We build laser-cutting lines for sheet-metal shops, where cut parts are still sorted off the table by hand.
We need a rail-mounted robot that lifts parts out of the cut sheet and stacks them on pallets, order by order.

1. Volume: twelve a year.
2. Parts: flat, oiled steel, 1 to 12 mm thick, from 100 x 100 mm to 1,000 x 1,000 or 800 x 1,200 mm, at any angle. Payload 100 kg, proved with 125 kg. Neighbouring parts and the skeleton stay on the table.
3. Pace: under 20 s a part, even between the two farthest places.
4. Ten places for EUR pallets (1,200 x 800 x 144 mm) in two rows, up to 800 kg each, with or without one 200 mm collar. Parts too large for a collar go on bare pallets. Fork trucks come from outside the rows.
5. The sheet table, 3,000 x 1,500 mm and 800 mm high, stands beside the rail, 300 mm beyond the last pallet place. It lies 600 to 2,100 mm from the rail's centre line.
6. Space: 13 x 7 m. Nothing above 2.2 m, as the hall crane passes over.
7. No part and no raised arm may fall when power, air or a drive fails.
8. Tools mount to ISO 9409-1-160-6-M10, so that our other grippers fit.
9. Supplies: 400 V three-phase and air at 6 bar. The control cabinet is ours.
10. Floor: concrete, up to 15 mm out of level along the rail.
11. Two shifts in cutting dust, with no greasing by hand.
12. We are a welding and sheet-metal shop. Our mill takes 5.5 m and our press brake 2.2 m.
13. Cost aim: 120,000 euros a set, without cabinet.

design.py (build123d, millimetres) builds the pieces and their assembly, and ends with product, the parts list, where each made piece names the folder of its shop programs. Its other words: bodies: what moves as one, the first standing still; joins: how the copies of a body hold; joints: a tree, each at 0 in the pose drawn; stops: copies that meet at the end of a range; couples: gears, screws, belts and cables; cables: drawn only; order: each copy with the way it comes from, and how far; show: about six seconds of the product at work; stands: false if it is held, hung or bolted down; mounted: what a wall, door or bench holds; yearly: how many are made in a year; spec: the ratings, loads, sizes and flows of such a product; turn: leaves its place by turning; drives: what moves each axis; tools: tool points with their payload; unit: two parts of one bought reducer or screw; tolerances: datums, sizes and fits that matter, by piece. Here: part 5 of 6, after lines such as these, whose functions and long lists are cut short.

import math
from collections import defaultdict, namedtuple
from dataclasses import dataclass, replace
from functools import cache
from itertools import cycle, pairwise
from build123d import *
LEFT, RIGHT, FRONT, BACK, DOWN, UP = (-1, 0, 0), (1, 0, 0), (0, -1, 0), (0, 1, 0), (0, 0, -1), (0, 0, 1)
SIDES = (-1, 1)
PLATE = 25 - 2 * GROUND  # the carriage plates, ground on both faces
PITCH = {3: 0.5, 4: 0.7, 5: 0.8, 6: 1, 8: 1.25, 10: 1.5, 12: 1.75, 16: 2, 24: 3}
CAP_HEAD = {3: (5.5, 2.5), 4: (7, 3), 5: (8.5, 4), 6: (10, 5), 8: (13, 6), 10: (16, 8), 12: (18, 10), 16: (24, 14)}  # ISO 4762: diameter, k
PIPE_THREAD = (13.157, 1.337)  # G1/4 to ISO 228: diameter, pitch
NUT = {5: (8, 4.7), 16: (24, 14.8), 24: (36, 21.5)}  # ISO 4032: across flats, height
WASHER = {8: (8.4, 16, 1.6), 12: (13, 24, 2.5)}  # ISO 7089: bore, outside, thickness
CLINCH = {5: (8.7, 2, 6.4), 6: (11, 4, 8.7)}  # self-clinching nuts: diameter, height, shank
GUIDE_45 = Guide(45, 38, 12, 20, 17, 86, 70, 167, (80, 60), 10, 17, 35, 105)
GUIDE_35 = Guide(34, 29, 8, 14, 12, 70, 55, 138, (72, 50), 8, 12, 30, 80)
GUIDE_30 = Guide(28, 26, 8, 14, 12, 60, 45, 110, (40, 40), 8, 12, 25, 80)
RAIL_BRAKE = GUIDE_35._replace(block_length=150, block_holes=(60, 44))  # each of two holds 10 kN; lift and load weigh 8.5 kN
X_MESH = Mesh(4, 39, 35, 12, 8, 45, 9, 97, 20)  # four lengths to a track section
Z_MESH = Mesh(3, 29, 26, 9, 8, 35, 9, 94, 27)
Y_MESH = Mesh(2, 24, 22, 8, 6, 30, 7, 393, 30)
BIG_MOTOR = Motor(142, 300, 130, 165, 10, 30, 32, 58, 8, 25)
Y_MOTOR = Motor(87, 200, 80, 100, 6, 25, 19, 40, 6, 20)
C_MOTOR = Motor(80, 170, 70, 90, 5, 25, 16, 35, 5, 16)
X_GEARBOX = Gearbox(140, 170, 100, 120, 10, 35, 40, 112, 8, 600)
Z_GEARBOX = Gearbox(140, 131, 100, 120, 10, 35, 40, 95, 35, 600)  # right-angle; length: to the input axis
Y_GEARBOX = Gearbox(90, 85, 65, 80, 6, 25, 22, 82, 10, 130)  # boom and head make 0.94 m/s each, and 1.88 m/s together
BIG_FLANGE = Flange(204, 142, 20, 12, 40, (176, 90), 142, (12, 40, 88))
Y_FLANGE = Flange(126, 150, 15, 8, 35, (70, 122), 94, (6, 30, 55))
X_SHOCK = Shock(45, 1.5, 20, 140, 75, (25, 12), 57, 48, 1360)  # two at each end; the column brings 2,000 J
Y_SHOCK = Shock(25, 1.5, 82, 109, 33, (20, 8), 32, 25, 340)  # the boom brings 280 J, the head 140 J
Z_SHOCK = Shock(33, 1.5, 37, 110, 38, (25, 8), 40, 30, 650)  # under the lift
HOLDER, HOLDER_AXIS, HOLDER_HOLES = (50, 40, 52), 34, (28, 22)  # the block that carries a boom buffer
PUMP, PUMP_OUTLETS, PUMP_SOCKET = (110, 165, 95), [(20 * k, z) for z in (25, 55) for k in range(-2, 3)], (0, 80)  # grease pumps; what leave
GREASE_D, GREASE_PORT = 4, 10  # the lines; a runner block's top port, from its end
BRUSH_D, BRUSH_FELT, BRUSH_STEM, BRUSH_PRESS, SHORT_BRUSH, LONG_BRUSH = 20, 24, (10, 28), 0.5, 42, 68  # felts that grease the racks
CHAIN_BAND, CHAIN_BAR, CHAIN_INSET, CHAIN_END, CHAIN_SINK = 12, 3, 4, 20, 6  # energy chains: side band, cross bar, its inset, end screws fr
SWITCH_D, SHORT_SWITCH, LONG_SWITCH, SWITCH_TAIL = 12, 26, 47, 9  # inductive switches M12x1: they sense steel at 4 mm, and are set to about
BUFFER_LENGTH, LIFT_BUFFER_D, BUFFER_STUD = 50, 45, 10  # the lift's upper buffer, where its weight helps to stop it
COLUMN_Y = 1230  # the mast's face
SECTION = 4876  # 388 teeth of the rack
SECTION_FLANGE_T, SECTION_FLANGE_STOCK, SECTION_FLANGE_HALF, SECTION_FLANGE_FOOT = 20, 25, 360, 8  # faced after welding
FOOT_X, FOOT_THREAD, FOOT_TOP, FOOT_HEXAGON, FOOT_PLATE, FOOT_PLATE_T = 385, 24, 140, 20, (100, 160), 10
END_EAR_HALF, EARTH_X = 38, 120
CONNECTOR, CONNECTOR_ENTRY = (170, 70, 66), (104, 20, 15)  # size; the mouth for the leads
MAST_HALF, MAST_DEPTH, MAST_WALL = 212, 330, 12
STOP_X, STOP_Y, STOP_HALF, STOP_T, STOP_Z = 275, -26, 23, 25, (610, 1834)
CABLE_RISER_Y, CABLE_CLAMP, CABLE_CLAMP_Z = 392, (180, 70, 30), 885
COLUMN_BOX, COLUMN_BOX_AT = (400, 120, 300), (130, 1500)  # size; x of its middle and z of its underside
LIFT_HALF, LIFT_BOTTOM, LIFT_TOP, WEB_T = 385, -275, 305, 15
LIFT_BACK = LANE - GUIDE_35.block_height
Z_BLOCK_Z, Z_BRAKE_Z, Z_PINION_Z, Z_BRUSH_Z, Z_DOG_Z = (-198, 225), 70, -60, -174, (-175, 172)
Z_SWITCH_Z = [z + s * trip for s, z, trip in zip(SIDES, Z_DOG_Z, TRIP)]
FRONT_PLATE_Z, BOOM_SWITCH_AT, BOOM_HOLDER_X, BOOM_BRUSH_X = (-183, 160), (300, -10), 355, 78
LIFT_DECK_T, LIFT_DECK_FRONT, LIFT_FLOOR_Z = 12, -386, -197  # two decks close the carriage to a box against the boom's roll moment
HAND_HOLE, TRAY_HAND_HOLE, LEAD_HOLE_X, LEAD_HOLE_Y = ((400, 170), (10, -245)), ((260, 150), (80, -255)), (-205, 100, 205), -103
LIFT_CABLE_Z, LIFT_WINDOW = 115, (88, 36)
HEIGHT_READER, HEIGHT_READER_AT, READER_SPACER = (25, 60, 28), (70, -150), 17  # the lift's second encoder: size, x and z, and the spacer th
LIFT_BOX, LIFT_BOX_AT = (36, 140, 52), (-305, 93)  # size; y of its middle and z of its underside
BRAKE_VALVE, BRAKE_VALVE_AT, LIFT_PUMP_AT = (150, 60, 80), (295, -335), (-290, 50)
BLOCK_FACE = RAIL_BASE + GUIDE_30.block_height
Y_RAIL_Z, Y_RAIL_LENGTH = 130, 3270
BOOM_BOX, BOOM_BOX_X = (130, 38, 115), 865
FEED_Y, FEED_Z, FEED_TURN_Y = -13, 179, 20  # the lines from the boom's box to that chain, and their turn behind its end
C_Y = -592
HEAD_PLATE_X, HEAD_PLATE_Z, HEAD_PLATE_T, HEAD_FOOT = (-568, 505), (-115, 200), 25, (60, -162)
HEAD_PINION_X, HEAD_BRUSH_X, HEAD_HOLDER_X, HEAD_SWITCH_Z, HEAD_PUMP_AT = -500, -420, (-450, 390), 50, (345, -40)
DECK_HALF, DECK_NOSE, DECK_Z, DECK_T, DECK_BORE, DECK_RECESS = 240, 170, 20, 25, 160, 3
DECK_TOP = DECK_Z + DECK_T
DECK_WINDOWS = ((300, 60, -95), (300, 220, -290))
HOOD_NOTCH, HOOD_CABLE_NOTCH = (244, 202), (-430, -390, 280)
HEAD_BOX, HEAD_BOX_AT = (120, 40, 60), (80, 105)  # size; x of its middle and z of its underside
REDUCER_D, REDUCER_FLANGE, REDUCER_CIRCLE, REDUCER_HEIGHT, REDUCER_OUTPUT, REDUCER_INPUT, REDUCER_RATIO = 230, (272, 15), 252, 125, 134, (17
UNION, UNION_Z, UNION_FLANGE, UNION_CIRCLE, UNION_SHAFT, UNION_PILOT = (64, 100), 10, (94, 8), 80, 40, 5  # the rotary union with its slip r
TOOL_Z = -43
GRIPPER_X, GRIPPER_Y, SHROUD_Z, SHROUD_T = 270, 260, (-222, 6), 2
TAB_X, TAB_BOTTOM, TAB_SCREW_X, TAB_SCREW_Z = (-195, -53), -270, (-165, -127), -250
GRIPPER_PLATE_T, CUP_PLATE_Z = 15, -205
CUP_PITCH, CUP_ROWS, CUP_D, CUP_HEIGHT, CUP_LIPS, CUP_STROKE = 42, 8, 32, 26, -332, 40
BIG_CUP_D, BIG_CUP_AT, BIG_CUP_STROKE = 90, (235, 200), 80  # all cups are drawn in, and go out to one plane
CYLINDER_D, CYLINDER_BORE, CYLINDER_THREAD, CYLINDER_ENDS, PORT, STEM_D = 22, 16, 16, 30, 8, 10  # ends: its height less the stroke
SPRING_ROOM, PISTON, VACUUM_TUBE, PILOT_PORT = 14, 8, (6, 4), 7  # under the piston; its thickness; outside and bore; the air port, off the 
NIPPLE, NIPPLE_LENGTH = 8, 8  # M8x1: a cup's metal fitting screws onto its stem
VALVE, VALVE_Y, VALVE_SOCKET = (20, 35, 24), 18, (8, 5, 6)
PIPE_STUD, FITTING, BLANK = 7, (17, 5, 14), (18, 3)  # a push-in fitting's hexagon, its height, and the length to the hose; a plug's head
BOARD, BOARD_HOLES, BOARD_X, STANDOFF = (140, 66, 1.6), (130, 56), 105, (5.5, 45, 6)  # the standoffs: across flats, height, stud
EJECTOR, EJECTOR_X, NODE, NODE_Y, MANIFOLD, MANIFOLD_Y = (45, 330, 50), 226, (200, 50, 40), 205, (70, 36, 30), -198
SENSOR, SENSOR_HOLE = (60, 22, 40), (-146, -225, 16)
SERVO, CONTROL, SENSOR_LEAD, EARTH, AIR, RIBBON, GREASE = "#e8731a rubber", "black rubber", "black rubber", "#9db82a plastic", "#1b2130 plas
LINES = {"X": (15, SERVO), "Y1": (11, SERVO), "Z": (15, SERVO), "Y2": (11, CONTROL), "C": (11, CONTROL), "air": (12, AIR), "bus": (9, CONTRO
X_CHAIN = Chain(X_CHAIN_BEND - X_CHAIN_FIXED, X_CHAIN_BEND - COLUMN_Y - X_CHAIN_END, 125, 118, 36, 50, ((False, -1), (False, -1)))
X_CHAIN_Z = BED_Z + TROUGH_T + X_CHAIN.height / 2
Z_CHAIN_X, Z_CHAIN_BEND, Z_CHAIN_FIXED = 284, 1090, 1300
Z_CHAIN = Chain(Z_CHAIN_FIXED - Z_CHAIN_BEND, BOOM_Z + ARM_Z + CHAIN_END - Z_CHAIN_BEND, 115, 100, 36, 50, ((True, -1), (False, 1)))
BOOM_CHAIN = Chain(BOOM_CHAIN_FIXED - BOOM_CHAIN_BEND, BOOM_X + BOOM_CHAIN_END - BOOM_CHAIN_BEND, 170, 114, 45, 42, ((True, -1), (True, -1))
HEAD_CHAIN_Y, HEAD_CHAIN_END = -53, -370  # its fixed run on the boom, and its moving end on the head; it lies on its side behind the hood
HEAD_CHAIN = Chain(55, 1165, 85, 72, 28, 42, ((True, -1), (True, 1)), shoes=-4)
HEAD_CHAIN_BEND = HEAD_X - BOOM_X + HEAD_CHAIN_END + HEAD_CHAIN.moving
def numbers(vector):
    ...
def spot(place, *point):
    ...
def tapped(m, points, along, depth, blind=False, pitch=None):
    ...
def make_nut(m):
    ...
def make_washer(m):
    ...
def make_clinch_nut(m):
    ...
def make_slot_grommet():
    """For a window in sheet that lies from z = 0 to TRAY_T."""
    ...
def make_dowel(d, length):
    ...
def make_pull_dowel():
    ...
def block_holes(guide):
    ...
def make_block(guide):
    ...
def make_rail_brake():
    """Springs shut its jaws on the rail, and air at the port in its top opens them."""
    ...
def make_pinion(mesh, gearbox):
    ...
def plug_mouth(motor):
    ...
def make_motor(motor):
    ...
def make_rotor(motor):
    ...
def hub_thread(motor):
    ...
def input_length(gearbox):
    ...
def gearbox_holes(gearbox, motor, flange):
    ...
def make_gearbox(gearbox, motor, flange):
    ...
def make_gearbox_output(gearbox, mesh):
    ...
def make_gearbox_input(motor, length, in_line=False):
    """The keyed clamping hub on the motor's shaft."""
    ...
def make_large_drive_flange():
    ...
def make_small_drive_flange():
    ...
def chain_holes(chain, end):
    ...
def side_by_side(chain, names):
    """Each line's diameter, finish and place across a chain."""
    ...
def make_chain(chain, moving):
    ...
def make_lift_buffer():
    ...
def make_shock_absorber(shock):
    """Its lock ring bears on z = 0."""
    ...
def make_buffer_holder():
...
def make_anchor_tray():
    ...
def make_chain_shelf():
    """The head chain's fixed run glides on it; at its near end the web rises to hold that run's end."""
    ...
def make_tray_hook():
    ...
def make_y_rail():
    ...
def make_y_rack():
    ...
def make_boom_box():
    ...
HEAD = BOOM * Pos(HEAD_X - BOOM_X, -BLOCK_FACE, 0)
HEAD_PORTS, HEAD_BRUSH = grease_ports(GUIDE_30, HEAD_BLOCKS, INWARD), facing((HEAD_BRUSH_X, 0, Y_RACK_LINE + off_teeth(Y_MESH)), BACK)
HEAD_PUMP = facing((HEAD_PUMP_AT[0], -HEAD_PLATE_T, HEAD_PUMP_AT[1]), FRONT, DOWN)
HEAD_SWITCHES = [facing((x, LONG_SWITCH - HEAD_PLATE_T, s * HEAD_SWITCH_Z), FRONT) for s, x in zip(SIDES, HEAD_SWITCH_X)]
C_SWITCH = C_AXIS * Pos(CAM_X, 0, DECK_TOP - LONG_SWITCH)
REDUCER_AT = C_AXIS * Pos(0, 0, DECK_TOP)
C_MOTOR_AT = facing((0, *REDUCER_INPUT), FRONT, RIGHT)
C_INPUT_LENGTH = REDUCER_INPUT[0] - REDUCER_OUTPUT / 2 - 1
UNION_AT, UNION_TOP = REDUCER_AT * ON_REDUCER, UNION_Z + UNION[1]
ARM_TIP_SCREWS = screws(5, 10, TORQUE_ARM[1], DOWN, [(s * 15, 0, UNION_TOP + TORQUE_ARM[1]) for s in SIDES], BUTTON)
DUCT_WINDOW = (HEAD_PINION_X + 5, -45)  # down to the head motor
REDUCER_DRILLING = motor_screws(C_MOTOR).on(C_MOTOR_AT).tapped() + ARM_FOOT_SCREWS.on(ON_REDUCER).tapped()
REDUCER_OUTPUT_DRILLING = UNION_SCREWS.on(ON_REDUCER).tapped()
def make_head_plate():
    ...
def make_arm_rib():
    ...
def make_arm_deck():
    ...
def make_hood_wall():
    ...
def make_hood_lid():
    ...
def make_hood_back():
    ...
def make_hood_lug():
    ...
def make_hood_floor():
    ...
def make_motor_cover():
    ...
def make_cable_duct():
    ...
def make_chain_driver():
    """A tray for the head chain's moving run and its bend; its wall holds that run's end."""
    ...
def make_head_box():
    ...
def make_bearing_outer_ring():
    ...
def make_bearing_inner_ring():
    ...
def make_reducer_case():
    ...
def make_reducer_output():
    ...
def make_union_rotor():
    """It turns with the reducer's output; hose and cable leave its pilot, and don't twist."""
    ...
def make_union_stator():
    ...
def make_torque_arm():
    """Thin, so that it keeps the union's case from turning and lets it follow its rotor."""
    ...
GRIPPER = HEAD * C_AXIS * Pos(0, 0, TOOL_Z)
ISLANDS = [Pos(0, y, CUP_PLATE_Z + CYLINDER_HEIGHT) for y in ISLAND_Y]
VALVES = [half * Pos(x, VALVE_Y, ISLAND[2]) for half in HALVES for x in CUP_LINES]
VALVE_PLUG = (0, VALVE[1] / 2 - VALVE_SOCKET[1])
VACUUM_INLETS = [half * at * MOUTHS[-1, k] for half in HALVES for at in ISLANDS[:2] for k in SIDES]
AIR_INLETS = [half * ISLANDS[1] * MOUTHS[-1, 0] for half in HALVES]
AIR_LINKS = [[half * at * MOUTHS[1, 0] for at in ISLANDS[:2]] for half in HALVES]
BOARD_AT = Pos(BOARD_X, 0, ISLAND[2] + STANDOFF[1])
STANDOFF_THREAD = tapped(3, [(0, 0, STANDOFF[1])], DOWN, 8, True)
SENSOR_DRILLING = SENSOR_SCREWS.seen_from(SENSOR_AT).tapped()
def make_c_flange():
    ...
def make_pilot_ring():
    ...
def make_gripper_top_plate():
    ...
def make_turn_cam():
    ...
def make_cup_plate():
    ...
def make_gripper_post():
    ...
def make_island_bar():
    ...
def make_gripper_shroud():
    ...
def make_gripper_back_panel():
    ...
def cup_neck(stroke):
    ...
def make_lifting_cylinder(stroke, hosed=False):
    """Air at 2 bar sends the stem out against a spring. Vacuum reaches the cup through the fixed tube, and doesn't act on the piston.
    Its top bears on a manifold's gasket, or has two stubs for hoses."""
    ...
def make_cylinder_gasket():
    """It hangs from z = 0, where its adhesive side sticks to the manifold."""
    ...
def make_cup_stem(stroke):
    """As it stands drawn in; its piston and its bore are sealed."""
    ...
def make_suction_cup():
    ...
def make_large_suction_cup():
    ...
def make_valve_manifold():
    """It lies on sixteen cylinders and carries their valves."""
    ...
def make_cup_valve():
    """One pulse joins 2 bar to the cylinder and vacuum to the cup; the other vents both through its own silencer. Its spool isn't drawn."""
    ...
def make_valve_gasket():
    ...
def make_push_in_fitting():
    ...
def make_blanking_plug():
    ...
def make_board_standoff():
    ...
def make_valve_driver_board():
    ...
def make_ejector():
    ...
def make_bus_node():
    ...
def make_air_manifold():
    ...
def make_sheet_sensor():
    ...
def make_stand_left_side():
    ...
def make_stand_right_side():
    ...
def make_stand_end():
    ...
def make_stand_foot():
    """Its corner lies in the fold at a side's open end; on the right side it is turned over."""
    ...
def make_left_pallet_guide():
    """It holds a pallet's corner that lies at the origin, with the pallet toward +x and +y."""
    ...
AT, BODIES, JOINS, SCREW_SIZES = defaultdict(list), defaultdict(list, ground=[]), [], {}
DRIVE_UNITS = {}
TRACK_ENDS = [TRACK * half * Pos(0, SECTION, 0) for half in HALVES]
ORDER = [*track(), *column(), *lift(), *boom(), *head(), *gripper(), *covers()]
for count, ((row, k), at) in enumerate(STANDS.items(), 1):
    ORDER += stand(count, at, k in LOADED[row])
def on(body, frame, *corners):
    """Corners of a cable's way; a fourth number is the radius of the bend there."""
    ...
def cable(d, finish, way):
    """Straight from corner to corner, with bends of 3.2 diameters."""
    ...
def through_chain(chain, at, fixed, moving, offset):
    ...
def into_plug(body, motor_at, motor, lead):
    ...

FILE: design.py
def from_pump(pump, outlet, drop):
    """A line's start at a pump's lower end, and its first corner."""
    x, z = outlet
    return [spot(pump, x, -PUMP[1] / 2 - far, z) for far in (0, drop)]


def into_port(port, lead):
    return [spot(port, 0, 0, lead), spot(port, 0, 0, 0)]


def into_brush(brush, lead):
    return [spot(brush, 0, 0, -BRUSH_STEM[1] - far) for far in (lead, 0)]


def grease_lines(body, frame, pump, ways):
    """ways: from each outlet in turn, how far the line runs straight, and its corners from there."""
    return [cable(GREASE_D, GREASE, on(body, frame, *from_pump(pump, outlet, drop), *corners)) for outlet, (drop, *corners) in zip(PUMP_OUTLETS, ways)]


def column_cables():
    box_z, box_left, box_y = COLUMN_BOX_AT[1], COLUMN_BOX_AT[0] - COLUMN_BOX[0] / 2, MAST_DEPTH + MAST_WALL + COLUMN_BOX[1] / 2
    for row, (_, d, finish, offset) in zip(cycle((-20, 30)), side_by_side(X_CHAIN, list(LINES))):
        x = -offset
        start = on("ground", TRACK, (x, -SECTION - SECTION_FLANGE_T - CONNECTOR_ENTRY[2], X_CHAIN_Z))
        riser = on("column", COLUMN, (x, CABLE_RISER_Y, X_CHAIN_Z + 2 * X_CHAIN.radius), (x, CABLE_RISER_Y, box_z - 300), (x, box_y + row, box_z - 150), (x, box_y + row, box_z))
        yield cable(d, finish, start + through_chain(X_CHAIN, X_CHAIN_AT, "ground", "column", offset) + riser)
    earth = SECTION_FLANGE_T + 4
    yield cable(5, EARTH, on("ground", TRACK_ENDS[1], (CONNECTOR[0] / 2, earth, X_CHAIN_Z), (EARTH_X - CAP_HEAD[8][0] / 2, earth, X_CHAIN_Z)))
    unit = DRIVE_UNITS["travel"]
    plug = into_plug("column", unit.motor_at, unit.motor, 110)
    yield cable(*LINES["X"], on("column", COLUMN, (X_RISER, CABLE_RISER_Y, box_z), (X_RISER, CABLE_RISER_Y, plug[0][1].Z)) + plug)
    for k, at in enumerate(X_SWITCHES):
        x, y, z = spot(at, 0, 0, SHORT_SWITCH + SWITCH_TAIL)
        riser, lane = 15 * k - 170, box_y + 20 * k
        yield cable(4, SENSOR_LEAD, on("column", COLUMN, (x, y, z), (x, y, z + 70), (riser, y, z + 70), (riser, lane, z + 70), (riser, lane, box_z + 60), (box_left, lane, box_z + 60)))
    lane, (left_front, left_rear, right_front, right_rear) = spot(COLUMN_PUMP, 0, 0, PUMP_OUTLETS[0][1])[1], X_PORTS
    yield from grease_lines("column", COLUMN, COLUMN_PUMP, [
        (550, *into_port(right_rear, 180)),
        (440, (120, lane, 440), (120, 260, 440), *into_port(right_front, 195)),
        (430, (60, lane, 420), (-55, lane, 420), *into_brush(X_BRUSH, 145)),
        (400, (40, lane, 440), (-120, lane, 440), (-120, 260, 440), *into_port(left_front, 195)),
        (380, (20, lane, 460), (-150, lane, 460), *into_port(left_rear, 215)),
    ])
    lead = from_pump(COLUMN_PUMP, PUMP_SOCKET, 30)
    yield cable(4, SENSOR_LEAD, on("column", COLUMN, *lead, (220, *lead[1][1:]), (220, lead[1][1], box_z)))
    for row, (name, d, finish, offset) in zip(cycle((-25, 5)), side_by_side(Z_CHAIN, list(LINES)[1:])):
        x, fixed_y = Z_CHAIN_X + offset, MAST_DEPTH - Z_CHAIN.height / 2
        down = on("column", COLUMN, (x, box_y + row, box_z), (x, box_y + row, box_z - 40), (x, fixed_y, Z_CHAIN_FIXED + 50))
        out = on("lift", LIFT, (x, fixed_y - 2 * Z_CHAIN.radius, LIFT_CABLE_Z)) + past_lift_window(name, x)
        yield cable(d, finish, down + through_chain(Z_CHAIN, COLUMN * Z_CHAIN_AT, "column", "lift", offset) + out)


def to_boom(name, x):
    """Up through the tray's slot at x, and through the boom's chain to its box."""
    offset = next(offset for line, _, _, offset in side_by_side(BOOM_CHAIN, list(LINES)[3:]) if line == name)
    height = BOOM_CHAIN_Z + offset
    return on("lift", LIFT, (x, BOOM_CHAIN_FIXED_Y, height)) + through_chain(BOOM_CHAIN, LIFT * BOOM_CHAIN_AT, "lift", "boom", -offset) + on("boom", BOOM, (BOOM_BOX_X - BOOM_BOX[0] / 2, BOOM_CHAIN_Y, height))


def past_lift_window(name, x):
    """The motor cables have no coupling in the lift: they run on to their motors' plugs, or to the boom."""
    if name in ("Y2", "C"):
        return on("lift", LIFT, (x, BOOM_CHAIN_FIXED_Y, LIFT_CABLE_Z)) + to_boom(name, x)
    if name == "air":
        return on("lift", LIFT, (x, BRAKE_VALVE_AT[1], LIFT_CABLE_Z), (x, *spot(BRAKE_VALVE_PLACE, 0, 0, BRAKE_VALVE[2])[1:]))
    if name == "bus":
        return on("lift", LIFT, (x, -260, LIFT_CABLE_Z), (LIFT_HALF - LIFT_BOX[0], -260, LIFT_CABLE_Z))
    unit = DRIVE_UNITS["lift" if name == "Z" else "boom"]
    plug = into_plug("lift", unit.motor_at, unit.motor, 190 if name == "Z" else 90)
    return on("lift", LIFT, (x, plug[0][1].Y - COLUMN_Y, LIFT_CABLE_Z)) + plug


def lift_cables():
    way, slot, (box_y, box_z), (valve_x, valve_y) = lambda *corners: on("lift", LIFT, *corners), BOOM_CHAIN_FIXED_Y, LIFT_BOX_AT, BRAKE_VALVE_AT
    valve_top, valve_left = LIFT_FLOOR_Z + LIFT_DECK_T + BRAKE_VALVE[2], valve_x - BRAKE_VALVE[0] / 2
    into_box = lambda x, y, z: [(x, box_y + y, z), (x, box_y + y, box_z)]  # its M12 sockets look down
    yield cable(*LINES["air"], way((335, valve_y, valve_top), (335, valve_y, 65), (335, slot, 65)) + to_boom("air", 335))
    yield cable(*LINES["bus"], way((360, box_y + LIFT_BOX[1] / 2, box_z + 15), (360, slot, box_z + 15)) + to_boom("bus", 360))
    for port, y, z in zip(BRAKE_PORTS, (valve_y + 10, valve_y - 10), (-145, -165)):
        x = port.position.X
        yield cable(6, AIR, way((valve_left, y, z), (x, y, z), (x, -135, z), *into_port(port, 80)))
    yield cable(4, SENSOR_LEAD, way((358, valve_y, valve_top), (358, valve_y, box_z)))
    tail, (low, high), hole = LIFT_BACK - PLATE - SWITCH_TAIL, Z_SWITCH_Z, (LEAD_HOLE_X[2], LEAD_HOLE_Y)
    yield cable(4, SENSOR_LEAD, way((STOP_X, tail, low), (STOP_X, slot, low), (358, slot, low), (358, slot, 10), *into_box(358, 20, 10)))
    yield cable(4, SENSOR_LEAD, way((STOP_X, tail, high), (STOP_X, hole[1], high), (*hole, high), (*hole, 45), (hole[0], -200, 45), *into_box(376, 55, 45)))
    for at, lane, x in zip(BOOM_SWITCHES, (24, 14), (358, 376)):
        across, y, z = spot(at, 0, 0, LONG_SWITCH + SWITCH_TAIL)
        yield cable(4, SENSOR_LEAD, way((across, y, z), (across, y + lane, z), (x, y + lane, z), (x, y + lane, 20), *into_box(x, -55, 60)))
    yield cable(4, SENSOR_LEAD, way(*from_pump(LIFT_PUMP, PUMP_SOCKET, 20), (-200, -146, -52), (120, -146, -52), (120, -146, 30), (160, -215, 30), *into_box(376, 20, 30)))
    x, y, z = spot(READER_AT, 0, -HEIGHT_READER[1] / 2, READER_SPACER + HEIGHT_READER[2] / 2)
    yield cable(4, SENSOR_LEAD, way((x, y, z), (x, y, 53), (x, -165, 53), (358, -165, 53), *into_box(358, 55, 53)))
    near, (left_low, left_high, right_low, right_high), front = LIFT_BACK - PLATE - PUMP_OUTLETS[0][1], Z_PORTS, BOOM_PORTS
    down_to, back_to = lambda z: LIFT_PUMP_AT[1] - PUMP[1] / 2 - z, lambda port, y=near: into_port(port, abs(port.position.Y - y))
    upper = lambda x, z, port: (down_to(z), (x, near, z), (x, near, port.position.Z), *back_to(port))
    onward = lambda x, y, z, port: (down_to(z), (x, y, z), (200, y, z), *back_to(port, y))
    yield from grease_lines("lift", LIFT, LIFT_PUMP, [
        (down_to(Z_BRUSH_Z), *into_brush(Z_BRUSH, LIFT_BACK - BRUSH_STEM[1] - near)),
        (down_to(-155), (-100, near, -155), *back_to(right_low)),
        (down_to(left_low.position.Z), *back_to(left_low)),
        upper(LEAD_HOLE_X[1], -75, right_high),
        upper(LEAD_HOLE_X[0], -62, left_high),
        onward(-330, -384, -148, front[2]),
        (down_to(-72), (-310, -355, -72), *back_to(front[1], -355)),
        (down_to(-Y_RAIL_Z), *back_to(front[0], -325)),
        onward(-270, -360, -88, front[3]),
        (down_to(-72), (-250, -350, -72), (-150, -350, -25), (BOOM_BRUSH_X, -350, -25), *into_brush(BOOM_BRUSH, 49)),
    ])


def head_cables():
    y2, (box_x, box_z), box_front = DRIVE_UNITS["head"], HEAD_BOX_AT, -HEAD_PLATE_T - HEAD_BOX[1]
    way, union_x, union_z = lambda *corners: on("head", HEAD, *corners), UNION[0] / 2, UNION_AT.position.Z
    run, notch, duct, plug_z = BLOCK_FACE + HEAD_CHAIN_Y - 2 * HEAD_CHAIN.radius, sum(HOOD_CABLE_NOTCH[:2]) / 2, DUCT_WINDOW[1], DECK_TOP + REDUCER_INPUT[1] + plug_mouth(C_MOTOR)[1]
    jog = (duct - run) / 2
    onward = {  # from the chain's moving end, where each line lies at its height z: into the duct, or through the hood's back
        "Y2": lambda z: way((notch + 4, run, z, jog), (notch + 4, duct, z, jog), (HEAD_PINION_X, duct, z + 14), (HEAD_PINION_X, duct, 162)) + into_plug("head", y2.motor_at, y2.motor, 80),
        "C": lambda z: way((notch, run, z), (notch, -220, z), (notch, -400, plug_z)) + into_plug("head", HEAD * REDUCER_AT * C_MOTOR_AT, C_MOTOR, 78),
        "air": lambda z: way((notch, run, z), (notch, -470, z), (-100, -470, union_z + 50), (0, -470, union_z + 50), (0, C_Y + union_x, union_z + 50)),
        "bus": lambda z: way((notch, run, z), (notch, -200, z), (box_x - 30, -200, z), (box_x - 30, -200, box_z + 45), (box_x - 30, box_front, box_z + 45)),
    }
    anchor, turn = HEAD_CHAIN_BEND - HEAD_CHAIN.fixed, (FEED_TURN_Y - HEAD_CHAIN_Y) / 2
    for name, d, finish, offset in side_by_side(HEAD_CHAIN, list(onward)):
        gland, lane, z = BOOM_BOX_X - 2 * offset, FEED_Y + offset, HEAD_CHAIN_Z + offset
        feed = [(gland, BOOM_BOX_PLACE.position.Y - BOOM_BOX[1] / 2, FEED_Z), (gland, lane, FEED_Z), (anchor + 190, lane, FEED_Z), (anchor + 30, FEED_TURN_Y, z), *((anchor - turn, y, z, turn) for y in (FEED_TURN_Y, HEAD_CHAIN_Y))]
        yield cable(d, finish, on("boom", BOOM, *feed) + through_chain(HEAD_CHAIN, BOOM * HEAD_CHAIN_AT, "boom", "head", offset) + onward[name](z))
    yield cable(*LINES["bus"], way((box_x, box_front, box_z + 45), (box_x, -200, box_z + 45), (box_x, -420, union_z + 90), (box_x, C_Y, union_z + 90), (union_x, C_Y, union_z + 90)))
    x, y, z = spot(C_SWITCH, 0, 0, LONG_SWITCH + SWITCH_TAIL)
    yield cable(4, SENSOR_LEAD, way((x, y, z), (x, y, box_z + 30), (x, -200, box_z + 30), (box_x + 30, -120, box_z + 30), (box_x + 30, box_front, box_z + 30)))
    lane, gap = DECK_WINDOWS[0][2], (DECK_HALF + HEAD_PUMP_AT[0] - PUMP[1] / 2) / 2
    up_to_box = lambda x, z: [(x, lane, z), (x, lane, box_z + 12), (x, box_front, box_z + 12)]
    for s, at in zip(SIDES, HEAD_SWITCHES):
        x, y, z = spot(at, 0, 0, LONG_SWITCH + SWITCH_TAIL)
        yield cable(4, SENSOR_LEAD, way((x, y, z), (x, lane, z), *[(gap, lane, z), (gap, lane, -10)] * (z > 0), *up_to_box(box_x + 25 * s, min(z, -10))))
    yield cable(4, SENSOR_LEAD, way(*from_pump(HEAD_PUMP, PUMP_SOCKET, 40), *up_to_box(box_x, HEAD_PUMP_AT[1])))
    near, (left_low, left_high, right_low, right_high) = -HEAD_PLATE_T - PUMP_OUTLETS[0][1], HEAD_PORTS
    foot, lead = HEAD_PUMP_AT[0] - PUMP[1] / 2, right_low.position.Y - near
    beside, along = lambda port: (14, (foot - 14, near, port.position.Z), *into_port(port, lead)), lambda port: (foot - port.position.X, *into_port(port, lead))
    yield from grease_lines("head", HEAD, HEAD_PUMP, [beside(right_high), along(left_high), (foot - HEAD_BRUSH_X, *into_brush(HEAD_BRUSH, -BRUSH_STEM[1] - near)), along(left_low), beside(right_low)])


BOARD_IN, BOARD_OUT, BOARD_COILS, HEADER_PITCH = (44, 20), (44, -20), (-55, 0), 2.54  # the headers on a valve driver board
COMMON_AT = (2.5, VALVE_PLUG[1] + 1.9)  # where the 24 V loops leave a valve's socket, clear of the boards' standoffs


def gripper_cables():
    low, top, end = CUP_PLATE_Z + 15, CUP_PLATE_Z + EJECTOR[2], EJECTOR[1] / 2
    way, overhead, union = lambda *corners: on("gripper", GRIPPER, *corners), -55, UNION_AT.position.Z - UNION_PILOT - TOOL_Z
    big_top, regulator = CUP_PLATE_Z + BIG_CUP_STROKE + CYLINDER_ENDS + PORT, CUP_PLATE_Z + MANIFOLD[2]
    out_of = lambda fitting: [spot(fitting, 0, 0, FITTING[2] + far) for far in (0, 26)]
    for name, off, y, size in (("air", -8, MANIFOLD_Y, MANIFOLD), ("bus", 8, NODE_Y, NODE)):
        yield cable(*LINES[name], way((off, off, union), (off, off, overhead), (off, y, overhead), (off, y, CUP_PLATE_Z + size[2])))
    for mouth, (x, y, z) in map(out_of, VACUUM_INLETS):
        yield cable(8, AIR, way(mouth, (x, y, z), (x, y, top)))
    for s, (mouth, (x, y, z)), (first, second) in zip(SIDES, map(out_of, AIR_INLETS), AIR_LINKS):  # 2 bar
        outlet = (s * 26, MANIFOLD_Y - s * 8)
        yield cable(8, AIR, way(mouth, (x, y, z), (x, y, overhead), (x, outlet[1], overhead), (*outlet, overhead), (*outlet, regulator)))
        yield cable(8, AIR, way(*out_of(first), *reversed(out_of(second))))
    for s in SIDES:
        x, (big_x, big_y) = s * EJECTOR_X, BIG_CUP_AT
        yield cable(8, AIR, way((s * MANIFOLD[0] / 2, MANIFOLD_Y, low), (x, MANIFOLD_Y, low), (x, -end, low)))
        for d, across in ((6, s * big_x), (4, s * (big_x - PILOT_PORT))):  # a large cup's vacuum and its air
            yield cable(d, AIR, way((across, end - 23, top), (across, end - 23, overhead), (across, big_y, overhead), (across, big_y, big_top)))
        yield cable(4, SENSOR_LEAD, way((s * NODE[0] / 2, NODE_Y - 15, low), (x - s * 14, NODE_Y - 15, low), (x - s * 14, end, low)))
    node = NODE_Y - NODE[1] / 2
    yield cable(4, SENSOR_LEAD, way((-30, MANIFOLD_Y + MANIFOLD[1] / 2, low), (-CUP_PITCH, -160, low), (-CUP_PITCH, node, low)))
    x, y, _ = SENSOR_HOLE
    yield cable(4, SENSOR_LEAD, way((x, SHROUD_T + SENSOR[1] - GRIPPER_Y, TAB_SCREW_Z), (x, y + 2, TAB_SCREW_Z), (x, y + 2, low + 20), (-2 * CUP_PITCH, -180, low + 20), (-2 * CUP_PITCH, -140, low + 10), (-2 * CUP_PITCH, node, low + 10)))
    header = lambda at, xy, rise=0: spot(at * BOARD_AT, *xy, BOARD[2] + rise)
    socket, riser = VALVE[2] + VALVE_SOCKET[2], CUP_PITCH / 2
    for at in ISLANDS:  # the coils' ribbon is split into a pair for each valve; an outer core goes with each row's last pair as its common, and is looped on from socket to socket
        for row in (VALVES[:CUP_ROWS], VALVES[CUP_ROWS:]):
            for neighbours in pairwise(row):
                ends = [spot(at * valve, -s * COMMON_AT[0], COMMON_AT[1], socket) for s, valve in zip(SIDES, neighbours)]
                yield cable(1.2, RIBBON, way(ends[0], *((x, y, z + 7) for x, y, z in ends), ends[1]))
        for k, valve in enumerate(VALVES):
            lane = math.copysign(HEADER_PITCH * (k % CUP_ROWS + 0.5), valve.position.Y)
            (x, _, z), pin = spot(at * valve, *VALVE_PLUG, socket + 7), (BOARD_COILS[0], lane)
            over, y = header(at, pin, 15), at.position.Y + lane
            under = [(x, y, z), (riser, y, z)] if abs(x - riser) > 1 else [(riser, y, z)]
            yield cable(1.2, RIBBON, way(*(spot(at * valve, *VALVE_PLUG, socket + rise) for rise in (0, 7)), *under, (riser, y, over[2]), over, header(at, pin)))
    for after, before in pairwise(ISLANDS):
        yield cable(1.2, RIBBON, way(header(before, BOARD_OUT), header(before, BOARD_OUT, 15), header(after, BOARD_IN, 15), header(after, BOARD_IN)))
    first = header(ISLANDS[-1], BOARD_IN, 15)
    yield cable(1.2, RIBBON, way((70, NODE_Y, CUP_PLATE_Z + NODE[2]), (70, NODE_Y, first[2]), first, header(ISLANDS[-1], BOARD_IN)))


# ================================================================ materials and bought parts

DARK, LIGHT, GRAPHITE, BLACK = "#4d5057 paint", "#c4c5c0 paint", "#3b3b3a paint", "#1c1c1e paint"  # RAL 7024, RAL 7035, RAL 7021, RAL 9005
STEEL, SHEET, ALUMINIUM, ALUMINIUM_SHEET = "mild steel S235", "steel DC01", "aluminium 6061-T6", "aluminium 5052-H32"
MADE = {
    (STEEL, LIGHT): ["Cross tie", "Rail beam", "Sill tube", "Side tube", "Section flange", "Foot gusset", "Foot bush", "Track end plate", "Boom tube", "Rail strip", "Rack strip", "Boom end plate", "Tray pad", "Lift back plate", "Lift front plate", "Lift web", "Web flange", "Lift deck", "Tray arm", "Boom bulkhead", "Boom cam", "Track cam"],
    (STEEL, GRAPHITE): ["Rail seat"],
    (STEEL, DARK): ["X carriage", "Mast foot", "Mast face", "Mast back", "Mast side", "Mast rib", "Mast heel", "Stop block", "Lower stop block", "Chain arm", "Tray hook", "Sign bracket", "Stand left side", "Stand right side", "Stand end", "Stand foot", "Left pallet guide", "Right pallet guide"],
    (STEEL, "zinc steel"): ["Travel dog", "Chain spacer", "Reader spacer", "Stop dog", "Buffer holder", "Turn cam", "Large drive flange", "Small drive flange"],
    (SHEET, DARK): ["Left cover", "Right cover", "Service panel", "Lift tray"],
    (SHEET, BLACK): ["Chain shelf"],
    (ALUMINIUM_SHEET, BLACK): ["Chain driver"],
    (SHEET, LIGHT): ["Column cap", "Chain guard"],
    ("galvanised steel DX51D", "zinc steel"): ["Chain trough", "Glide deck", "Boom tray", "Anchor tray", "Torque arm"],
    ("steel C45", "blackened steel"): ["C flange", "Pilot ring"],
    (ALUMINIUM, "aluminium"): ["Head plate", "Arm deck", "Arm rib", "Cup plate", "Gripper post", "Island bar", "Valve manifold"],
    (ALUMINIUM, "black anodised aluminium"): ["Gripper top plate"],
    (ALUMINIUM_SHEET, LIGHT): ["Hood wall", "Hood lid", "Hood back", "Hood lug", "Hood floor", "Motor cover", "Gripper shroud", "Gripper back panel"],
    (ALUMINIUM_SHEET, "#8d8f92 paint"): ["Cable duct"],
    ("rubber NBR", "black rubber"): ["Cylinder gasket", "Valve gasket"],
    ("acrylic", "white plastic"): ["Number plate"],
    ("acrylic", "#e0409a plastic"): ["Order tag"],
    ("FR4", "green"): ["Valve driver board"],
}


def threads(holes):
    return [{"male": False, "d": h.d, "pitch": h.pitch, "from": h.at, "to": numbers(Vector(h.at) + Vector(h.along) * h.thread)} for h in holes if h.thread]


def stud(d, pitch, z0, z1):
    return {"threads": [{"male": True, "d": d, "pitch": pitch, "from": [0, 0, z0], "to": [0, 0, z1]}]}


def bought(name, material, finish, grams, holes=(), **more):
    return {"bought": name, "material": material, "finish": finish, "grams": grams, **({"threads": threads(holes)} if threads(holes) else {}), **more}


def motor_unit(piece, name, grams):
    return {piece: bought(name, "aluminium", "#26282b paint", round(0.75 * grams)), f"{piece} rotor": bought(name, "steel", "steel", round(0.25 * grams))}


def gearbox_unit(kind, name, grams, gearbox, motor, flange):
    return {f"{kind} gearbox": bought(name, "steel", "#2d4f7c paint", round(0.67 * grams), gearbox_holes(gearbox, motor, flange)), f"{kind} gearbox output": bought(name, "steel", "steel", round(0.27 * grams)), f"{kind} gearbox input": bought(name, "steel", "steel", round(0.06 * grams), hub_thread(motor))}


def shock_unit(shock, grams, seat):
    return bought(f"hydraulic safety buffer M{shock.d}x{shock.pitch}, stroke {shock.stroke}, {shock.joules} J, with lock ring", "steel", "blackened steel", grams, **stud(shock.d, shock.pitch, 0, -seat))


def cylinder_unit(cylinder, stem, stroke, grams):
    name, neck = f"pneumatic lifting cylinder {CYLINDER_BORE} x {stroke}, spring return, with vacuum feed-through", cup_neck(stroke)
    return {cylinder: bought(name, "aluminium", "aluminium", grams, **stud(CYLINDER_THREAD, 1.5, 0, -GRIPPER_PLATE_T)), stem: bought(name, "steel", "#39414f steel", grams, **stud(NIPPLE, 1, neck, neck - NIPPLE_LENGTH))}


def chain_unit(axis, chain, grams, more=""):
    name = f"energy chain {chain.width - 2 * CHAIN_BAND} x {chain.height - 2 * (CHAIN_INSET + CHAIN_BAR)}, R{chain.radius}, with strain relief in its end links{more}"
    return {f"{axis} energy chain{part}": bought(name, "PA6-GF30", "black plastic", grams[end], chain_holes(chain, end)) for end, part in enumerate(("", " end"))}


C_REDUCER, CROSSED_ROLLER, COLLAR = "hollow cycloidal reducer 100:1 with right-angle input, 270 N m", "sealed crossed-roller bearing RU148, 90 x 210 x 25", "pallet collar 1200 x 800 x 200 with floor liner"
ROTARY_UNION = "rotary union for air, G3/8, with slip ring for 24 V 5 A and the fieldbus"
CUP_THREAD = tapped(NIPPLE, [(0, 0, 0)], DOWN, NIPPLE_LENGTH, pitch=1)
BOUGHT = {
    **motor_unit("Large motor", "AC servo motor 400 V 5 kW 3000 rpm with 40 N m brake and multiturn encoder", 20000),
    **motor_unit("Small motor", "AC servo motor 400 V 1.5 kW 3000 rpm with brake and multiturn encoder", 5600),
    **motor_unit("C motor", "AC servo motor 400 V 0.75 kW 3000 rpm with brake and multiturn encoder", 3400),
    **gearbox_unit("X", "planetary gearbox 8:1, size 140, 600 N m peak", 17000, X_GEARBOX, BIG_MOTOR, BIG_FLANGE),
    **gearbox_unit("Z", "right-angle planetary gearbox 35:1, size 140, 600 N m peak", 26000, Z_GEARBOX, BIG_MOTOR, BIG_FLANGE),
    **gearbox_unit("Y", "planetary gearbox 10:1, size 90, 130 N m peak", 3400, Y_GEARBOX, Y_MOTOR, Y_FLANGE),
    "C reducer": bought(C_REDUCER, "steel", "#2d4f7c paint", 11000, REDUCER_DRILLING),
    "C reducer output": bought(C_REDUCER, "steel", "steel", 6500, REDUCER_OUTPUT_DRILLING),
    "C reducer input": bought(C_REDUCER, "steel", "steel", 500, hub_thread(C_MOTOR)),
    "Bearing outer ring": bought(CROSSED_ROLLER, "bearing steel 100Cr6", "steel", 2900),
    "Bearing inner ring": bought(CROSSED_ROLLER, "bearing steel 100Cr6", "steel", 2000),
    "Rotary union": bought(ROTARY_UNION, "aluminium", "aluminium", 550, ARM_TIP_SCREWS.tapped()),
    "Rotary union rotor": bought(ROTARY_UNION, "steel", "steel", 1100),
    "X pinion": bought("hardened and ground pinion, module 4, 20 teeth", "steel", "steel", 1100),
    "Z pinion": bought("hardened and ground pinion, module 3, 27 teeth", "steel", "blackened steel", 870),
    "Y pinion": bought("hardened and ground pinion, module 2, 30 teeth", "steel", "steel", 450),
    "X rack": bought("matched set of nine hardened and ground racks for butting, module 4, 39 x 39: seven of 97 teeth, one of 65 and one of 30", "steel", "#6f7072 steel", 103000),
    "Z rack": bought("hardened and ground rack, module 3, 29 x 29", "steel", "blackened steel", 5200),
    "Y rack": bought("hardened and ground rack, module 2, 24 x 24", "steel", "#8f8676 steel", 10200),
    "X rail": bought("roller guide rail size 45, 2438 long, both ends ground for butting", "bearing steel 100Cr6", "#4a4944 steel", 25300),
    "X end rail": bought("roller guide rail size 45, 2432 long, one end ground for butting", "bearing steel 100Cr6", "#4a4944 steel", 25200),
    "Z rail": bought("roller guide rail size 35, 1640 long", "bearing steel 100Cr6", "#b5b1a6 steel", 10300),
    "Y rail": bought("roller guide rail size 30, 3270 long", "bearing steel 100Cr6", "#a59e92 steel", 14600),
    "X runner block": bought("roller runner block size 45, long, C 140 kN, with wipers", "bearing steel 100Cr6", "steel", 3900, block_holes(GUIDE_45)),
    "Z runner block": bought("roller runner block size 35, long, C 75 kN, with wipers", "bearing steel 100Cr6", "steel", 2100, block_holes(GUIDE_35)),
    "Y runner block": bought("roller runner block size 30, C 39 kN, with wipers", "bearing steel 100Cr6", "steel", 1050, block_holes(GUIDE_30)),
    "Pull dowel": bought("hardened and ground pull dowel ISO 8735, 8 m6 x 32", "steel", "steel", 11),
    "Rail brake": bought("spring-applied safety brake for a size 35 rail, 10 kN, released by air at 20 bar", "steel", "blackened steel", 2800, block_holes(RAIL_BRAKE)),
    "Brake valve": bought("monitored 3/2 safety valve 24 V, venting when off, with 20 bar booster and through port", "aluminium", "#55585c paint", 1700, BRAKE_VALVE_SCREWS.tapped()),
    **chain_unit("X", X_CHAIN, (5600, 2400), ", for gliding"),
    **chain_unit("Z", Z_CHAIN, (380, 750)),
    **chain_unit("Boom", BOOM_CHAIN, (2600, 2700), ", for lying on its side"),
    **chain_unit("Head", HEAD_CHAIN, (110, 1450), ", for lying on its side"),
    "Levelling foot": bought("levelling foot M24 with base plate", "steel", "zinc steel", 1600, **stud(FOOT_THREAD, PITCH[FOOT_THREAD], FOOT_PLATE_T, FOOT_TOP - FOOT_HEXAGON)),
    "Shock absorber": shock_unit(X_SHOCK, 1400, SECTION_FLANGE_T),
    "Lift shock absorber": shock_unit(Z_SHOCK, 600, STOP_T),

    "Lift buffer": bought("polyurethane buffer 45 x 50 with M8 stud", "TPU", "#6b6a66 plastic", 100, **stud(8, PITCH[8], 0, -BUFFER_STUD)),
    "Boom buffer": shock_unit(Y_SHOCK, 330, HOLDER[0]),
    "End grommet": bought("rubber vent grommet for a 50 mm hole", "rubber EPDM", "#55524f rubber", 35),
    "Slot grommet": bought("rubber slot grommet 104 x 36 for 3 mm sheet", "rubber EPDM", "black rubber", 8),
    "Cable clamp": bought("split cable clamp for 8 lines", "PP", "black plastic", 300),
    "Short limit switch": bought("fail-safe inductive switch M12x1 with two OSSD outputs, 4 mm, 24 V, short", "brass", "nickel", 25, **stud(SWITCH_D, 1, 0, SHORT_SWITCH)),
    "Long limit switch": bought("fail-safe inductive switch M12x1 with two OSSD outputs, 4 mm, 24 V, long", "brass", "nickel", 35, **stud(SWITCH_D, 1, 0, LONG_SWITCH)),
    "Base connector": bought("keyed heavy-duty power inlet 400 V 35 A, with bus and G1/2 air modules", "aluminium", "#8d8f92 paint", 1200),
    "Column junction box": bought("sealed junction box 400 x 300 x 120 with split entry frames, terminals and safe bus I/O module", "steel", LIGHT, 6500),
    "Lift junction box": bought("safe bus I/O box with 8 keyed M12 sockets, one of them for an encoder, 24 V", "PBT-GF30", "black plastic", 350, LIFT_BOX_SCREWS.tapped()),
    "Height tape": bought("self-adhesive magnetic tape for absolute reading, 10 x 2, 800 long", "steel", "#39414f steel", 100),
    "Height reader": bought("absolute magnetic linear encoder, reading head, 24 V", "aluminium", "aluminium", 110, READER_DRILLING),
    "Boom junction box": bought("sealed junction box 130 x 115 x 38 with keyed plug couplings", "aluminium", "aluminium", 700),
    "Head input box": bought("safe bus I/O box with 6 keyed M12 sockets, 24 V", "PBT-GF30", "black plastic", 250),
    "Grease pump": bought("electric grease pump 24 V with cartridge and metering distributor, up to 10 outlets", "PA6-GF30", "black plastic", 1500),
    "Rack brush": bought("felt rack brush 20 x 42 with M10x1 feed stem", "felt", "felt", 35, **stud(BRUSH_STEM[0], 1, 0, -BRUSH_STEM[1])),  # the stem is metal
    "Long rack brush": bought("felt rack brush 20 x 68 with M10x1 feed stem", "felt", "felt", 60, **stud(BRUSH_STEM[0], 1, 0, -BRUSH_STEM[1])),  # the stem is metal
    "Bow handle": bought("bow handle 128 with M6 threads", "aluminium", "black anodised aluminium", 100, HANDLE_SCREWS.tapped()),
    **cylinder_unit("Lifting cylinder", "Cup stem", CUP_STROKE, 65),
    **cylinder_unit("Long lifting cylinder", "Long cup stem", BIG_CUP_STROKE, 80),
    "Suction cup": bought("bellows suction cup 32 for oiled sheet, friction 0.5, with M8x1 fitting", "rubber NBR", "#1b2130 rubber", 9, CUP_THREAD),  # the fitting is metal
    "Large suction cup": bought("bell suction cup 90 for oiled sheet, friction 0.5, with M8x1 fitting", "rubber NBR", "#1d3f66 rubber", 60, CUP_THREAD),  # the fitting is metal
    "Cup valve": bought("bistable twin 3/2 sub-base solenoid valve, 20 wide, -0.9 to 7 bar, 2 coils 24 V 0.5 W", "PBT-GF30", "black plastic", 35),
    "Push-in fitting": bought("push-in fitting G1/4 for 8 mm hose, with captive sealing ring", "brass", "nickel", 14, **stud(*PIPE_THREAD, 0, -PIPE_STUD)),
    "Blanking plug": bought("blanking plug G1/4 with captive sealing ring", "brass", "nickel", 13, **stud(*PIPE_THREAD, 0, -PIPE_STUD)),
    "Board standoff": bought("hexagon standoff M3 x 45, male and female", "brass", "nickel", 10, threads=threads(STANDOFF_THREAD) + stud(3, PITCH[3], 0, -STANDOFF[2])["threads"]),
    "Ejector": bought("multistage vacuum ejector, sucking when off, with filter, check valve, vacuum switch and one bistable cup valve, 24 V", "aluminium", "#2d4f7c paint", 900),
    "Bus node": bought("fieldbus node with serial valve output and 8 inputs, 24 V", "PBT-GF30", "black plastic", 420),
    "Air manifold": bought("air manifold with 2 bar regulator and pressure switch, 24 V", "aluminium", "aluminium", 180),
    "Sheet sensor": bought("optical sheet contact sensor, 24 V", "PBT-GF30", "black plastic", 70, SENSOR_DRILLING),
    "Pallet": bought("EUR pallet 1200 x 800", "pine", "pine", 24000, prop=True),
    "Pallet collar": bought(COLLAR, "pine", "pine", 9000, prop=True),
    "Collar hinge": bought(COLLAR, "steel", "#8a8078 steel", 300, prop=True),
    **{f"Clinch nut M{m}": {"bought": f"CLINCH M{m}"} for m in CLINCH},
    **{f"Nut M{m}": {"bought": f"ISO4032 M{m}"} for m in NUT},
    **{f"Washer M{m}": {"bought": f"ISO7089 M{m}"} for m in WASHER},
    **{name: {"bought": "ISO2338 " + name.split()[1]} for name in AT if name.startswith("Dowel")},
    **{name: {"bought": f"{kind} M{m}x{length}"} for name, (kind, m, length) in SCREW_SIZES.items()},
}
PIECES = {name: {"folder": name.lower().replace(" ", "_"), "material": material, "finish": finish} for (material, finish), names in MADE.items() for name in names} | BOUGHT
PIECES["Foot bush"]["threads"] = threads(BUSH_DRILLING)


def every(*names):
    return [f"{name}-{k + 1}" for name in names for k in range(len(AT[name]))]


if __name__ == "__main__":
    assembly = Compound(children=[
        *[at * make_cross_tie() for at in AT["Cross tie"]],  # Cross tie
        *[at * make_rail_beam() for at in AT["Rail beam"]],  # Rail beam
        *[at * make_sill_tube() for at in AT["Sill tube"]],  # Sill tube
        *[at * make_side_tube() for at in AT["Side tube"]],  # Side tube
        *[at * make_rail_seat() for at in AT["Rail seat"]],  # Rail seat
        *[at * make_section_flange() for at in AT["Section flange"]],  # Section flange
        *[at * make_foot_gusset() for at in AT["Foot gusset"]],  # Foot gusset
        *[at * make_foot_bush() for at in AT["Foot bush"]],  # Foot bush
        *[at * make_track_cam() for at in AT["Track cam"]],  # Track cam
        *[at * make_levelling_foot() for at in AT["Levelling foot"]],  # Levelling foot
        *[at * make_nut(24) for at in AT["Nut M24"]],  # Nut M24
        *[at * make_nut(16) for at in AT["Nut M16"]],  # Nut M16
        *[at * make_chain_trough() for at in AT["Chain trough"]],  # Chain trough
        *[at * make_glide_deck() for at in AT["Glide deck"]],  # Glide deck
        *[at * make_x_rail() for at in AT["X rail"]],  # X rail
        *[at * make_x_end_rail() for at in AT["X end rail"]],  # X end rail
        *[at * make_x_rack_set() for at in AT["X rack"]],  # X rack
        *[at * make_block(GUIDE_45) for at in AT["X runner block"]],  # X runner block
        *[at * make_track_end_plate() for at in AT["Track end plate"]],  # Track end plate
        *[at * make_shock_absorber(X_SHOCK) for at in AT["Shock absorber"]],  # Shock absorber
        *[at * make_base_connector() for at in AT["Base connector"]],  # Base connector
        *[at * make_x_carriage() for at in AT["X carriage"]],  # X carriage
        *[at * make_travel_dog() for at in AT["Travel dog"]],  # Travel dog
        *[at * make_block(GUIDE_35) for at in AT["Z runner block"]],  # Z runner block
        *[at * make_rail_brake() for at in AT["Rail brake"]],  # Rail brake
        *[at * make_chain(X_CHAIN, moving=False) for at in AT["X energy chain"]],  # X energy chain
        *[at * make_chain(X_CHAIN, moving=True) for at in AT["X energy chain end"]],  # X energy chain end
        *[at * make_nut(5) for at in AT["Nut M5"]],  # Nut M5
        *[at * make_chain_spacer() for at in AT["Chain spacer"]],  # Chain spacer
        *[at * make_limit_switch(SHORT_SWITCH) for at in AT["Short limit switch"]],  # Short limit switch
        *[at * make_gearbox(X_GEARBOX, BIG_MOTOR, BIG_FLANGE) for at in AT["X gearbox"]],  # X gearbox
        *[at * make_gearbox_output(X_GEARBOX, X_MESH) for at in AT["X gearbox output"]],  # X gearbox output
        *[at * make_gearbox_input(BIG_MOTOR, input_length(X_GEARBOX), in_line=True) for at in AT["X gearbox input"]],  # X gearbox input
        *[at * make_pinion(X_MESH, X_GEARBOX) for at in AT["X pinion"]],  # X pinion
        *[at * make_motor(BIG_MOTOR) for at in AT["Large motor"]],  # Large motor
        *[at * make_rotor(BIG_MOTOR) for at in AT["Large motor rotor"]],  # Large motor rotor
        *[at * make_large_drive_flange() for at in AT["Large drive flange"]],  # Large drive flange
        *[at * make_mast_foot() for at in AT["Mast foot"]],  # Mast foot
        *[at * make_mast_face() for at in AT["Mast face"]],  # Mast face
        *[at * make_mast_back() for at in AT["Mast back"]],  # Mast back
        *[at * make_mast_side() for at in AT["Mast side"]],  # Mast side
        *[at * make_mast_rib() for at in AT["Mast rib"]],  # Mast rib
        *[at * make_stop_block() for at in AT["Stop block"]],  # Stop block
        *[at * make_lower_stop_block() for at in AT["Lower stop block"]],  # Lower stop block
        *[at * make_mast_heel() for at in AT["Mast heel"]],  # Mast heel
        *[at * make_dowel(12, 40) for at in AT["Dowel 12x40"]],  # Dowel 12x40
        *[at * make_grease_pump() for at in AT["Grease pump"]],  # Grease pump
        *[at * make_rack_brush(SHORT_BRUSH) for at in AT["Rack brush"]],  # Rack brush
        *[at * make_rack_brush(LONG_BRUSH) for at in AT["Long rack brush"]],  # Long rack brush
        *[at * make_z_rail() for at in AT["Z rail"]],  # Z rail
        *[at * make_z_rack() for at in AT["Z rack"]],  # Z rack
        *[at * make_dowel(8, 40) for at in AT["Dowel 8x40"]],  # Dowel 8x40
        *[at * make_shock_absorber(Z_SHOCK) for at in AT["Lift shock absorber"]],  # Lift shock absorber
        *[at * make_lift_buffer() for at in AT["Lift buffer"]],  # Lift buffer
        *[at * make_lift_back_plate() for at in AT["Lift back plate"]],  # Lift back plate
        *[at * make_pull_dowel() for at in AT["Pull dowel"]],  # Pull dowel
        *[at * make_lift_web() for at in AT["Lift web"]],  # Lift web
        *[at * make_web_flange() for at in AT["Web flange"]],  # Web flange
        *[at * make_lift_deck() for at in AT["Lift deck"]],  # Lift deck
        *[at * make_tray_arm() for at in AT["Tray arm"]],  # Tray arm
        *[at * make_chain_arm() for at in AT["Chain arm"]],  # Chain arm
        *[at * make_height_tape() for at in AT["Height tape"]],  # Height tape
        *[at * make_reader_spacer() for at in AT["Reader spacer"]],  # Reader spacer
        *[at * make_height_reader() for at in AT["Height reader"]],  # Height reader
        *[at * make_stop_dog() for at in AT["Stop dog"]],  # Stop dog
        *[at * make_gearbox(Z_GEARBOX, BIG_MOTOR, BIG_FLANGE) for at in AT["Z gearbox"]],  # Z gearbox
        *[at * make_gearbox_output(Z_GEARBOX, Z_MESH) for at in AT["Z gearbox output"]],  # Z gearbox output
        *[at * make_gearbox_input(BIG_MOTOR, input_length(Z_GEARBOX)) for at in AT["Z gearbox input"]],  # Z gearbox input
        *[at * make_pinion(Z_MESH, Z_GEARBOX) for at in AT["Z pinion"]],  # Z pinion
        *[at * make_lift_box() for at in AT["Lift junction box"]],  # Lift junction box
        *[at * make_brake_valve() for at in AT["Brake valve"]],  # Brake valve
        *[at * make_chain(Z_CHAIN, moving=False) for at in AT["Z energy chain"]],  # Z energy chain
        *[at * make_chain(Z_CHAIN, moving=True) for at in AT["Z energy chain end"]],  # Z energy chain end
        *[at * make_column_box() for at in AT["Column junction box"]],  # Column junction box
        *[at * make_cable_clamp() for at in AT["Cable clamp"]],  # Cable clamp
        *[at * make_boom_tube() for at in AT["Boom tube"]],  # Boom tube
        *[at * make_rail_strip() for at in AT["Rail strip"]],  # Rail strip
        *[at * make_rack_strip() for at in AT["Rack strip"]],  # Rack strip
        *[at * make_boom_bulkhead() for at in AT["Boom bulkhead"]],  # Boom bulkhead
        *[at * make_tray_pad() for at in AT["Tray pad"]],  # Tray pad
        *[at * make_boom_cam() for at in AT["Boom cam"]],  # Boom cam
        *[at * make_y_rail() for at in AT["Y rail"]],  # Y rail
        *[at * make_y_rack() for at in AT["Y rack"]],  # Y rack
        *[at * make_block(GUIDE_30) for at in AT["Y runner block"]],  # Y runner block
        *[at * make_boom_end_plate() for at in AT["Boom end plate"]],  # Boom end plate
        *[at * make_buffer_holder() for at in AT["Buffer holder"]],  # Buffer holder
        *[at * make_shock_absorber(Y_SHOCK) for at in AT["Boom buffer"]],  # Boom buffer
        *[at * make_end_grommet() for at in AT["End grommet"]],  # End grommet
        *[at * make_lift_front_plate() for at in AT["Lift front plate"]],  # Lift front plate
        *[at * make_limit_switch(LONG_SWITCH) for at in AT["Long limit switch"]],  # Long limit switch
        *[at * make_gearbox(Y_GEARBOX, Y_MOTOR, Y_FLANGE) for at in AT["Y gearbox"]],  # Y gearbox
        *[at * make_gearbox_output(Y_GEARBOX, Y_MESH) for at in AT["Y gearbox output"]],  # Y gearbox output
        *[at * make_gearbox_input(Y_MOTOR, input_length(Y_GEARBOX), in_line=True) for at in AT["Y gearbox input"]],  # Y gearbox input
        *[at * make_pinion(Y_MESH, Y_GEARBOX) for at in AT["Y pinion"]],  # Y pinion
        *[at * make_motor(Y_MOTOR) for at in AT["Small motor"]],  # Small motor
        *[at * make_rotor(Y_MOTOR) for at in AT["Small motor rotor"]],  # Small motor rotor
        *[at * make_small_drive_flange() for at in AT["Small drive flange"]],  # Small drive flange
        *[at * make_boom_tray() for at in AT["Boom tray"]],  # Boom tray
        *[at * make_clinch_nut(5) for at in AT["Clinch nut M5"]],  # Clinch nut M5
        *[at * make_anchor_tray() for at in AT["Anchor tray"]],  # Anchor tray
        *[at * make_boom_box() for at in AT["Boom junction box"]],  # Boom junction box
        *[at * make_tray_hook() for at in AT["Tray hook"]],  # Tray hook
        *[at * make_chain_shelf() for at in AT["Chain shelf"]],  # Chain shelf
        *[at * make_lift_tray() for at in AT["Lift tray"]],  # Lift tray
        *[at * make_slot_grommet() for at in AT["Slot grommet"]],  # Slot grommet
        *[at * make_chain(BOOM_CHAIN, moving=False) for at in AT["Boom energy chain"]],  # Boom energy chain
        *[at * make_chain(BOOM_CHAIN, moving=True) for at in AT["Boom energy chain end"]],  # Boom energy chain end
        *[at * make_dowel(6, 20) for at in AT["Dowel 6x20"]],  # Dowel 6x20
        *[at * make_dowel(6, 30) for at in AT["Dowel 6x30"]],  # Dowel 6x30
        *[at * make_dowel(16, 40) for at in AT["Dowel 16x40"]],  # Dowel 16x40
        *[at * make_washer(8) for at in AT["Washer M8"]],  # Washer M8
        *[at * make_washer(12) for at in AT["Washer M12"]],  # Washer M12
        *[at * make_chain_guard() for at in AT["Chain guard"]],  # Chain guard
        *[at * make_head_plate() for at in AT["Head plate"]],  # Head plate
        *[at * make_arm_deck() for at in AT["Arm deck"]],  # Arm deck
        *[at * make_arm_rib() for at in AT["Arm rib"]],  # Arm rib
        *[at * make_head_box() for at in AT["Head input box"]],  # Head input box
        *[at * make_hood_floor() for at in AT["Hood floor"]],  # Hood floor
        *[at * make_gearbox_input(C_MOTOR, C_INPUT_LENGTH) for at in AT["C reducer input"]],  # C reducer input
        *[at * make_rotor(C_MOTOR) for at in AT["C motor rotor"]],  # C motor rotor
        *[at * make_reducer_case() for at in AT["C reducer"]],  # C reducer
        *[at * make_reducer_output() for at in AT["C reducer output"]],  # C reducer output
        *[at * make_motor(C_MOTOR) for at in AT["C motor"]],  # C motor
        *[at * make_bearing_outer_ring() for at in AT["Bearing outer ring"]],  # Bearing outer ring
        *[at * make_bearing_inner_ring() for at in AT["Bearing inner ring"]],  # Bearing inner ring
        *[at * make_c_flange() for at in AT["C flange"]],  # C flange
        *[at * make_union_stator() for at in AT["Rotary union"]],  # Rotary union
        *[at * make_union_rotor() for at in AT["Rotary union rotor"]],  # Rotary union rotor
        *[at * make_torque_arm() for at in AT["Torque arm"]],  # Torque arm
        *[at * make_chain(HEAD_CHAIN, moving=False) for at in AT["Head energy chain"]],  # Head energy chain
        *[at * make_chain(HEAD_CHAIN, moving=True) for at in AT["Head energy chain end"]],  # Head energy chain end
        *[at * make_chain_driver() for at in AT["Chain driver"]],  # Chain driver
        *[at * make_cable_duct() for at in AT["Cable duct"]],  # Cable duct
        *[at * make_lifting_cylinder(CUP_STROKE) for at in AT["Lifting cylinder"]],  # Lifting cylinder
        *[at * make_lifting_cylinder(BIG_CUP_STROKE, hosed=True) for at in AT["Long lifting cylinder"]],  # Long lifting cylinder
        *[at * make_cup_stem(CUP_STROKE) for at in AT["Cup stem"]],  # Cup stem
        *[at * make_cup_stem(BIG_CUP_STROKE) for at in AT["Long cup stem"]],  # Long cup stem
        *[at * make_suction_cup() for at in AT["Suction cup"]],  # Suction cup
        *[at * make_large_suction_cup() for at in AT["Large suction cup"]],  # Large suction cup
        *[at * make_gripper_top_plate() for at in AT["Gripper top plate"]],  # Gripper top plate
        *[at * make_turn_cam() for at in AT["Turn cam"]],  # Turn cam
        *[at * make_gripper_post() for at in AT["Gripper post"]],  # Gripper post
        *[at * make_pilot_ring() for at in AT["Pilot ring"]],  # Pilot ring
        *[at * make_dowel(10, 20) for at in AT["Dowel 10x20"]],  # Dowel 10x20
        *[at * make_cup_plate() for at in AT["Cup plate"]],  # Cup plate
        *[at * make_island_bar() for at in AT["Island bar"]],  # Island bar
        *[at * make_cylinder_gasket() for at in AT["Cylinder gasket"]],  # Cylinder gasket
        *[at * make_valve_manifold() for at in AT["Valve manifold"]],  # Valve manifold
        *[at * make_blanking_plug() for at in AT["Blanking plug"]],  # Blanking plug
        *[at * make_push_in_fitting() for at in AT["Push-in fitting"]],  # Push-in fitting
        *[at * make_valve_gasket() for at in AT["Valve gasket"]],  # Valve gasket
        *[at * make_cup_valve() for at in AT["Cup valve"]],  # Cup valve
        *[at * make_board_standoff() for at in AT["Board standoff"]],  # Board standoff
        *[at * make_valve_driver_board() for at in AT["Valve driver board"]],  # Valve driver board
        *[at * make_ejector() for at in AT["Ejector"]],  # Ejector
        *[at * make_bus_node() for at in AT["Bus node"]],  # Bus node
        *[at * make_air_manifold() for at in AT["Air manifold"]],  # Air manifold
        *[at * make_gripper_shroud() for at in AT["Gripper shroud"]],  # Gripper shroud
        *[at * make_sheet_sensor() for at in AT["Sheet sensor"]],  # Sheet sensor
        *[at * make_gripper_back_panel() for at in AT["Gripper back panel"]],  # Gripper back panel
        *[at * make_hood_wall() for at in AT["Hood wall"]],  # Hood wall
        *[at * make_hood_back() for at in AT["Hood back"]],  # Hood back
        *[at * make_hood_lid() for at in AT["Hood lid"]],  # Hood lid
        *[at * make_hood_lug() for at in AT["Hood lug"]],  # Hood lug
        *[at * make_motor_cover() for at in AT["Motor cover"]],  # Motor cover
        *[at * make_column_cap() for at in AT["Column cap"]],  # Column cap
        *[at * make_clinch_nut(6) for at in AT["Clinch nut M6"]],  # Clinch nut M6
        *[at * make_left_cover() for at in AT["Left cover"]],  # Left cover
        *[at * make_right_cover() for at in AT["Right cover"]],  # Right cover
        *[at * make_service_panel() for at in AT["Service panel"]],  # Service panel
        *[at * make_bow_handle() for at in AT["Bow handle"]],  # Bow handle
        *[at * make_stand_left_side() for at in AT["Stand left side"]],  # Stand left side
        *[at * make_stand_right_side() for at in AT["Stand right side"]],  # Stand right side
        *[at * make_stand_end() for at in AT["Stand end"]],  # Stand end
        *[at * make_stand_foot() for at in AT["Stand foot"]],  # Stand foot
        *[at * make_left_pallet_guide() for at in AT["Left pallet guide"]],  # Left pallet guide
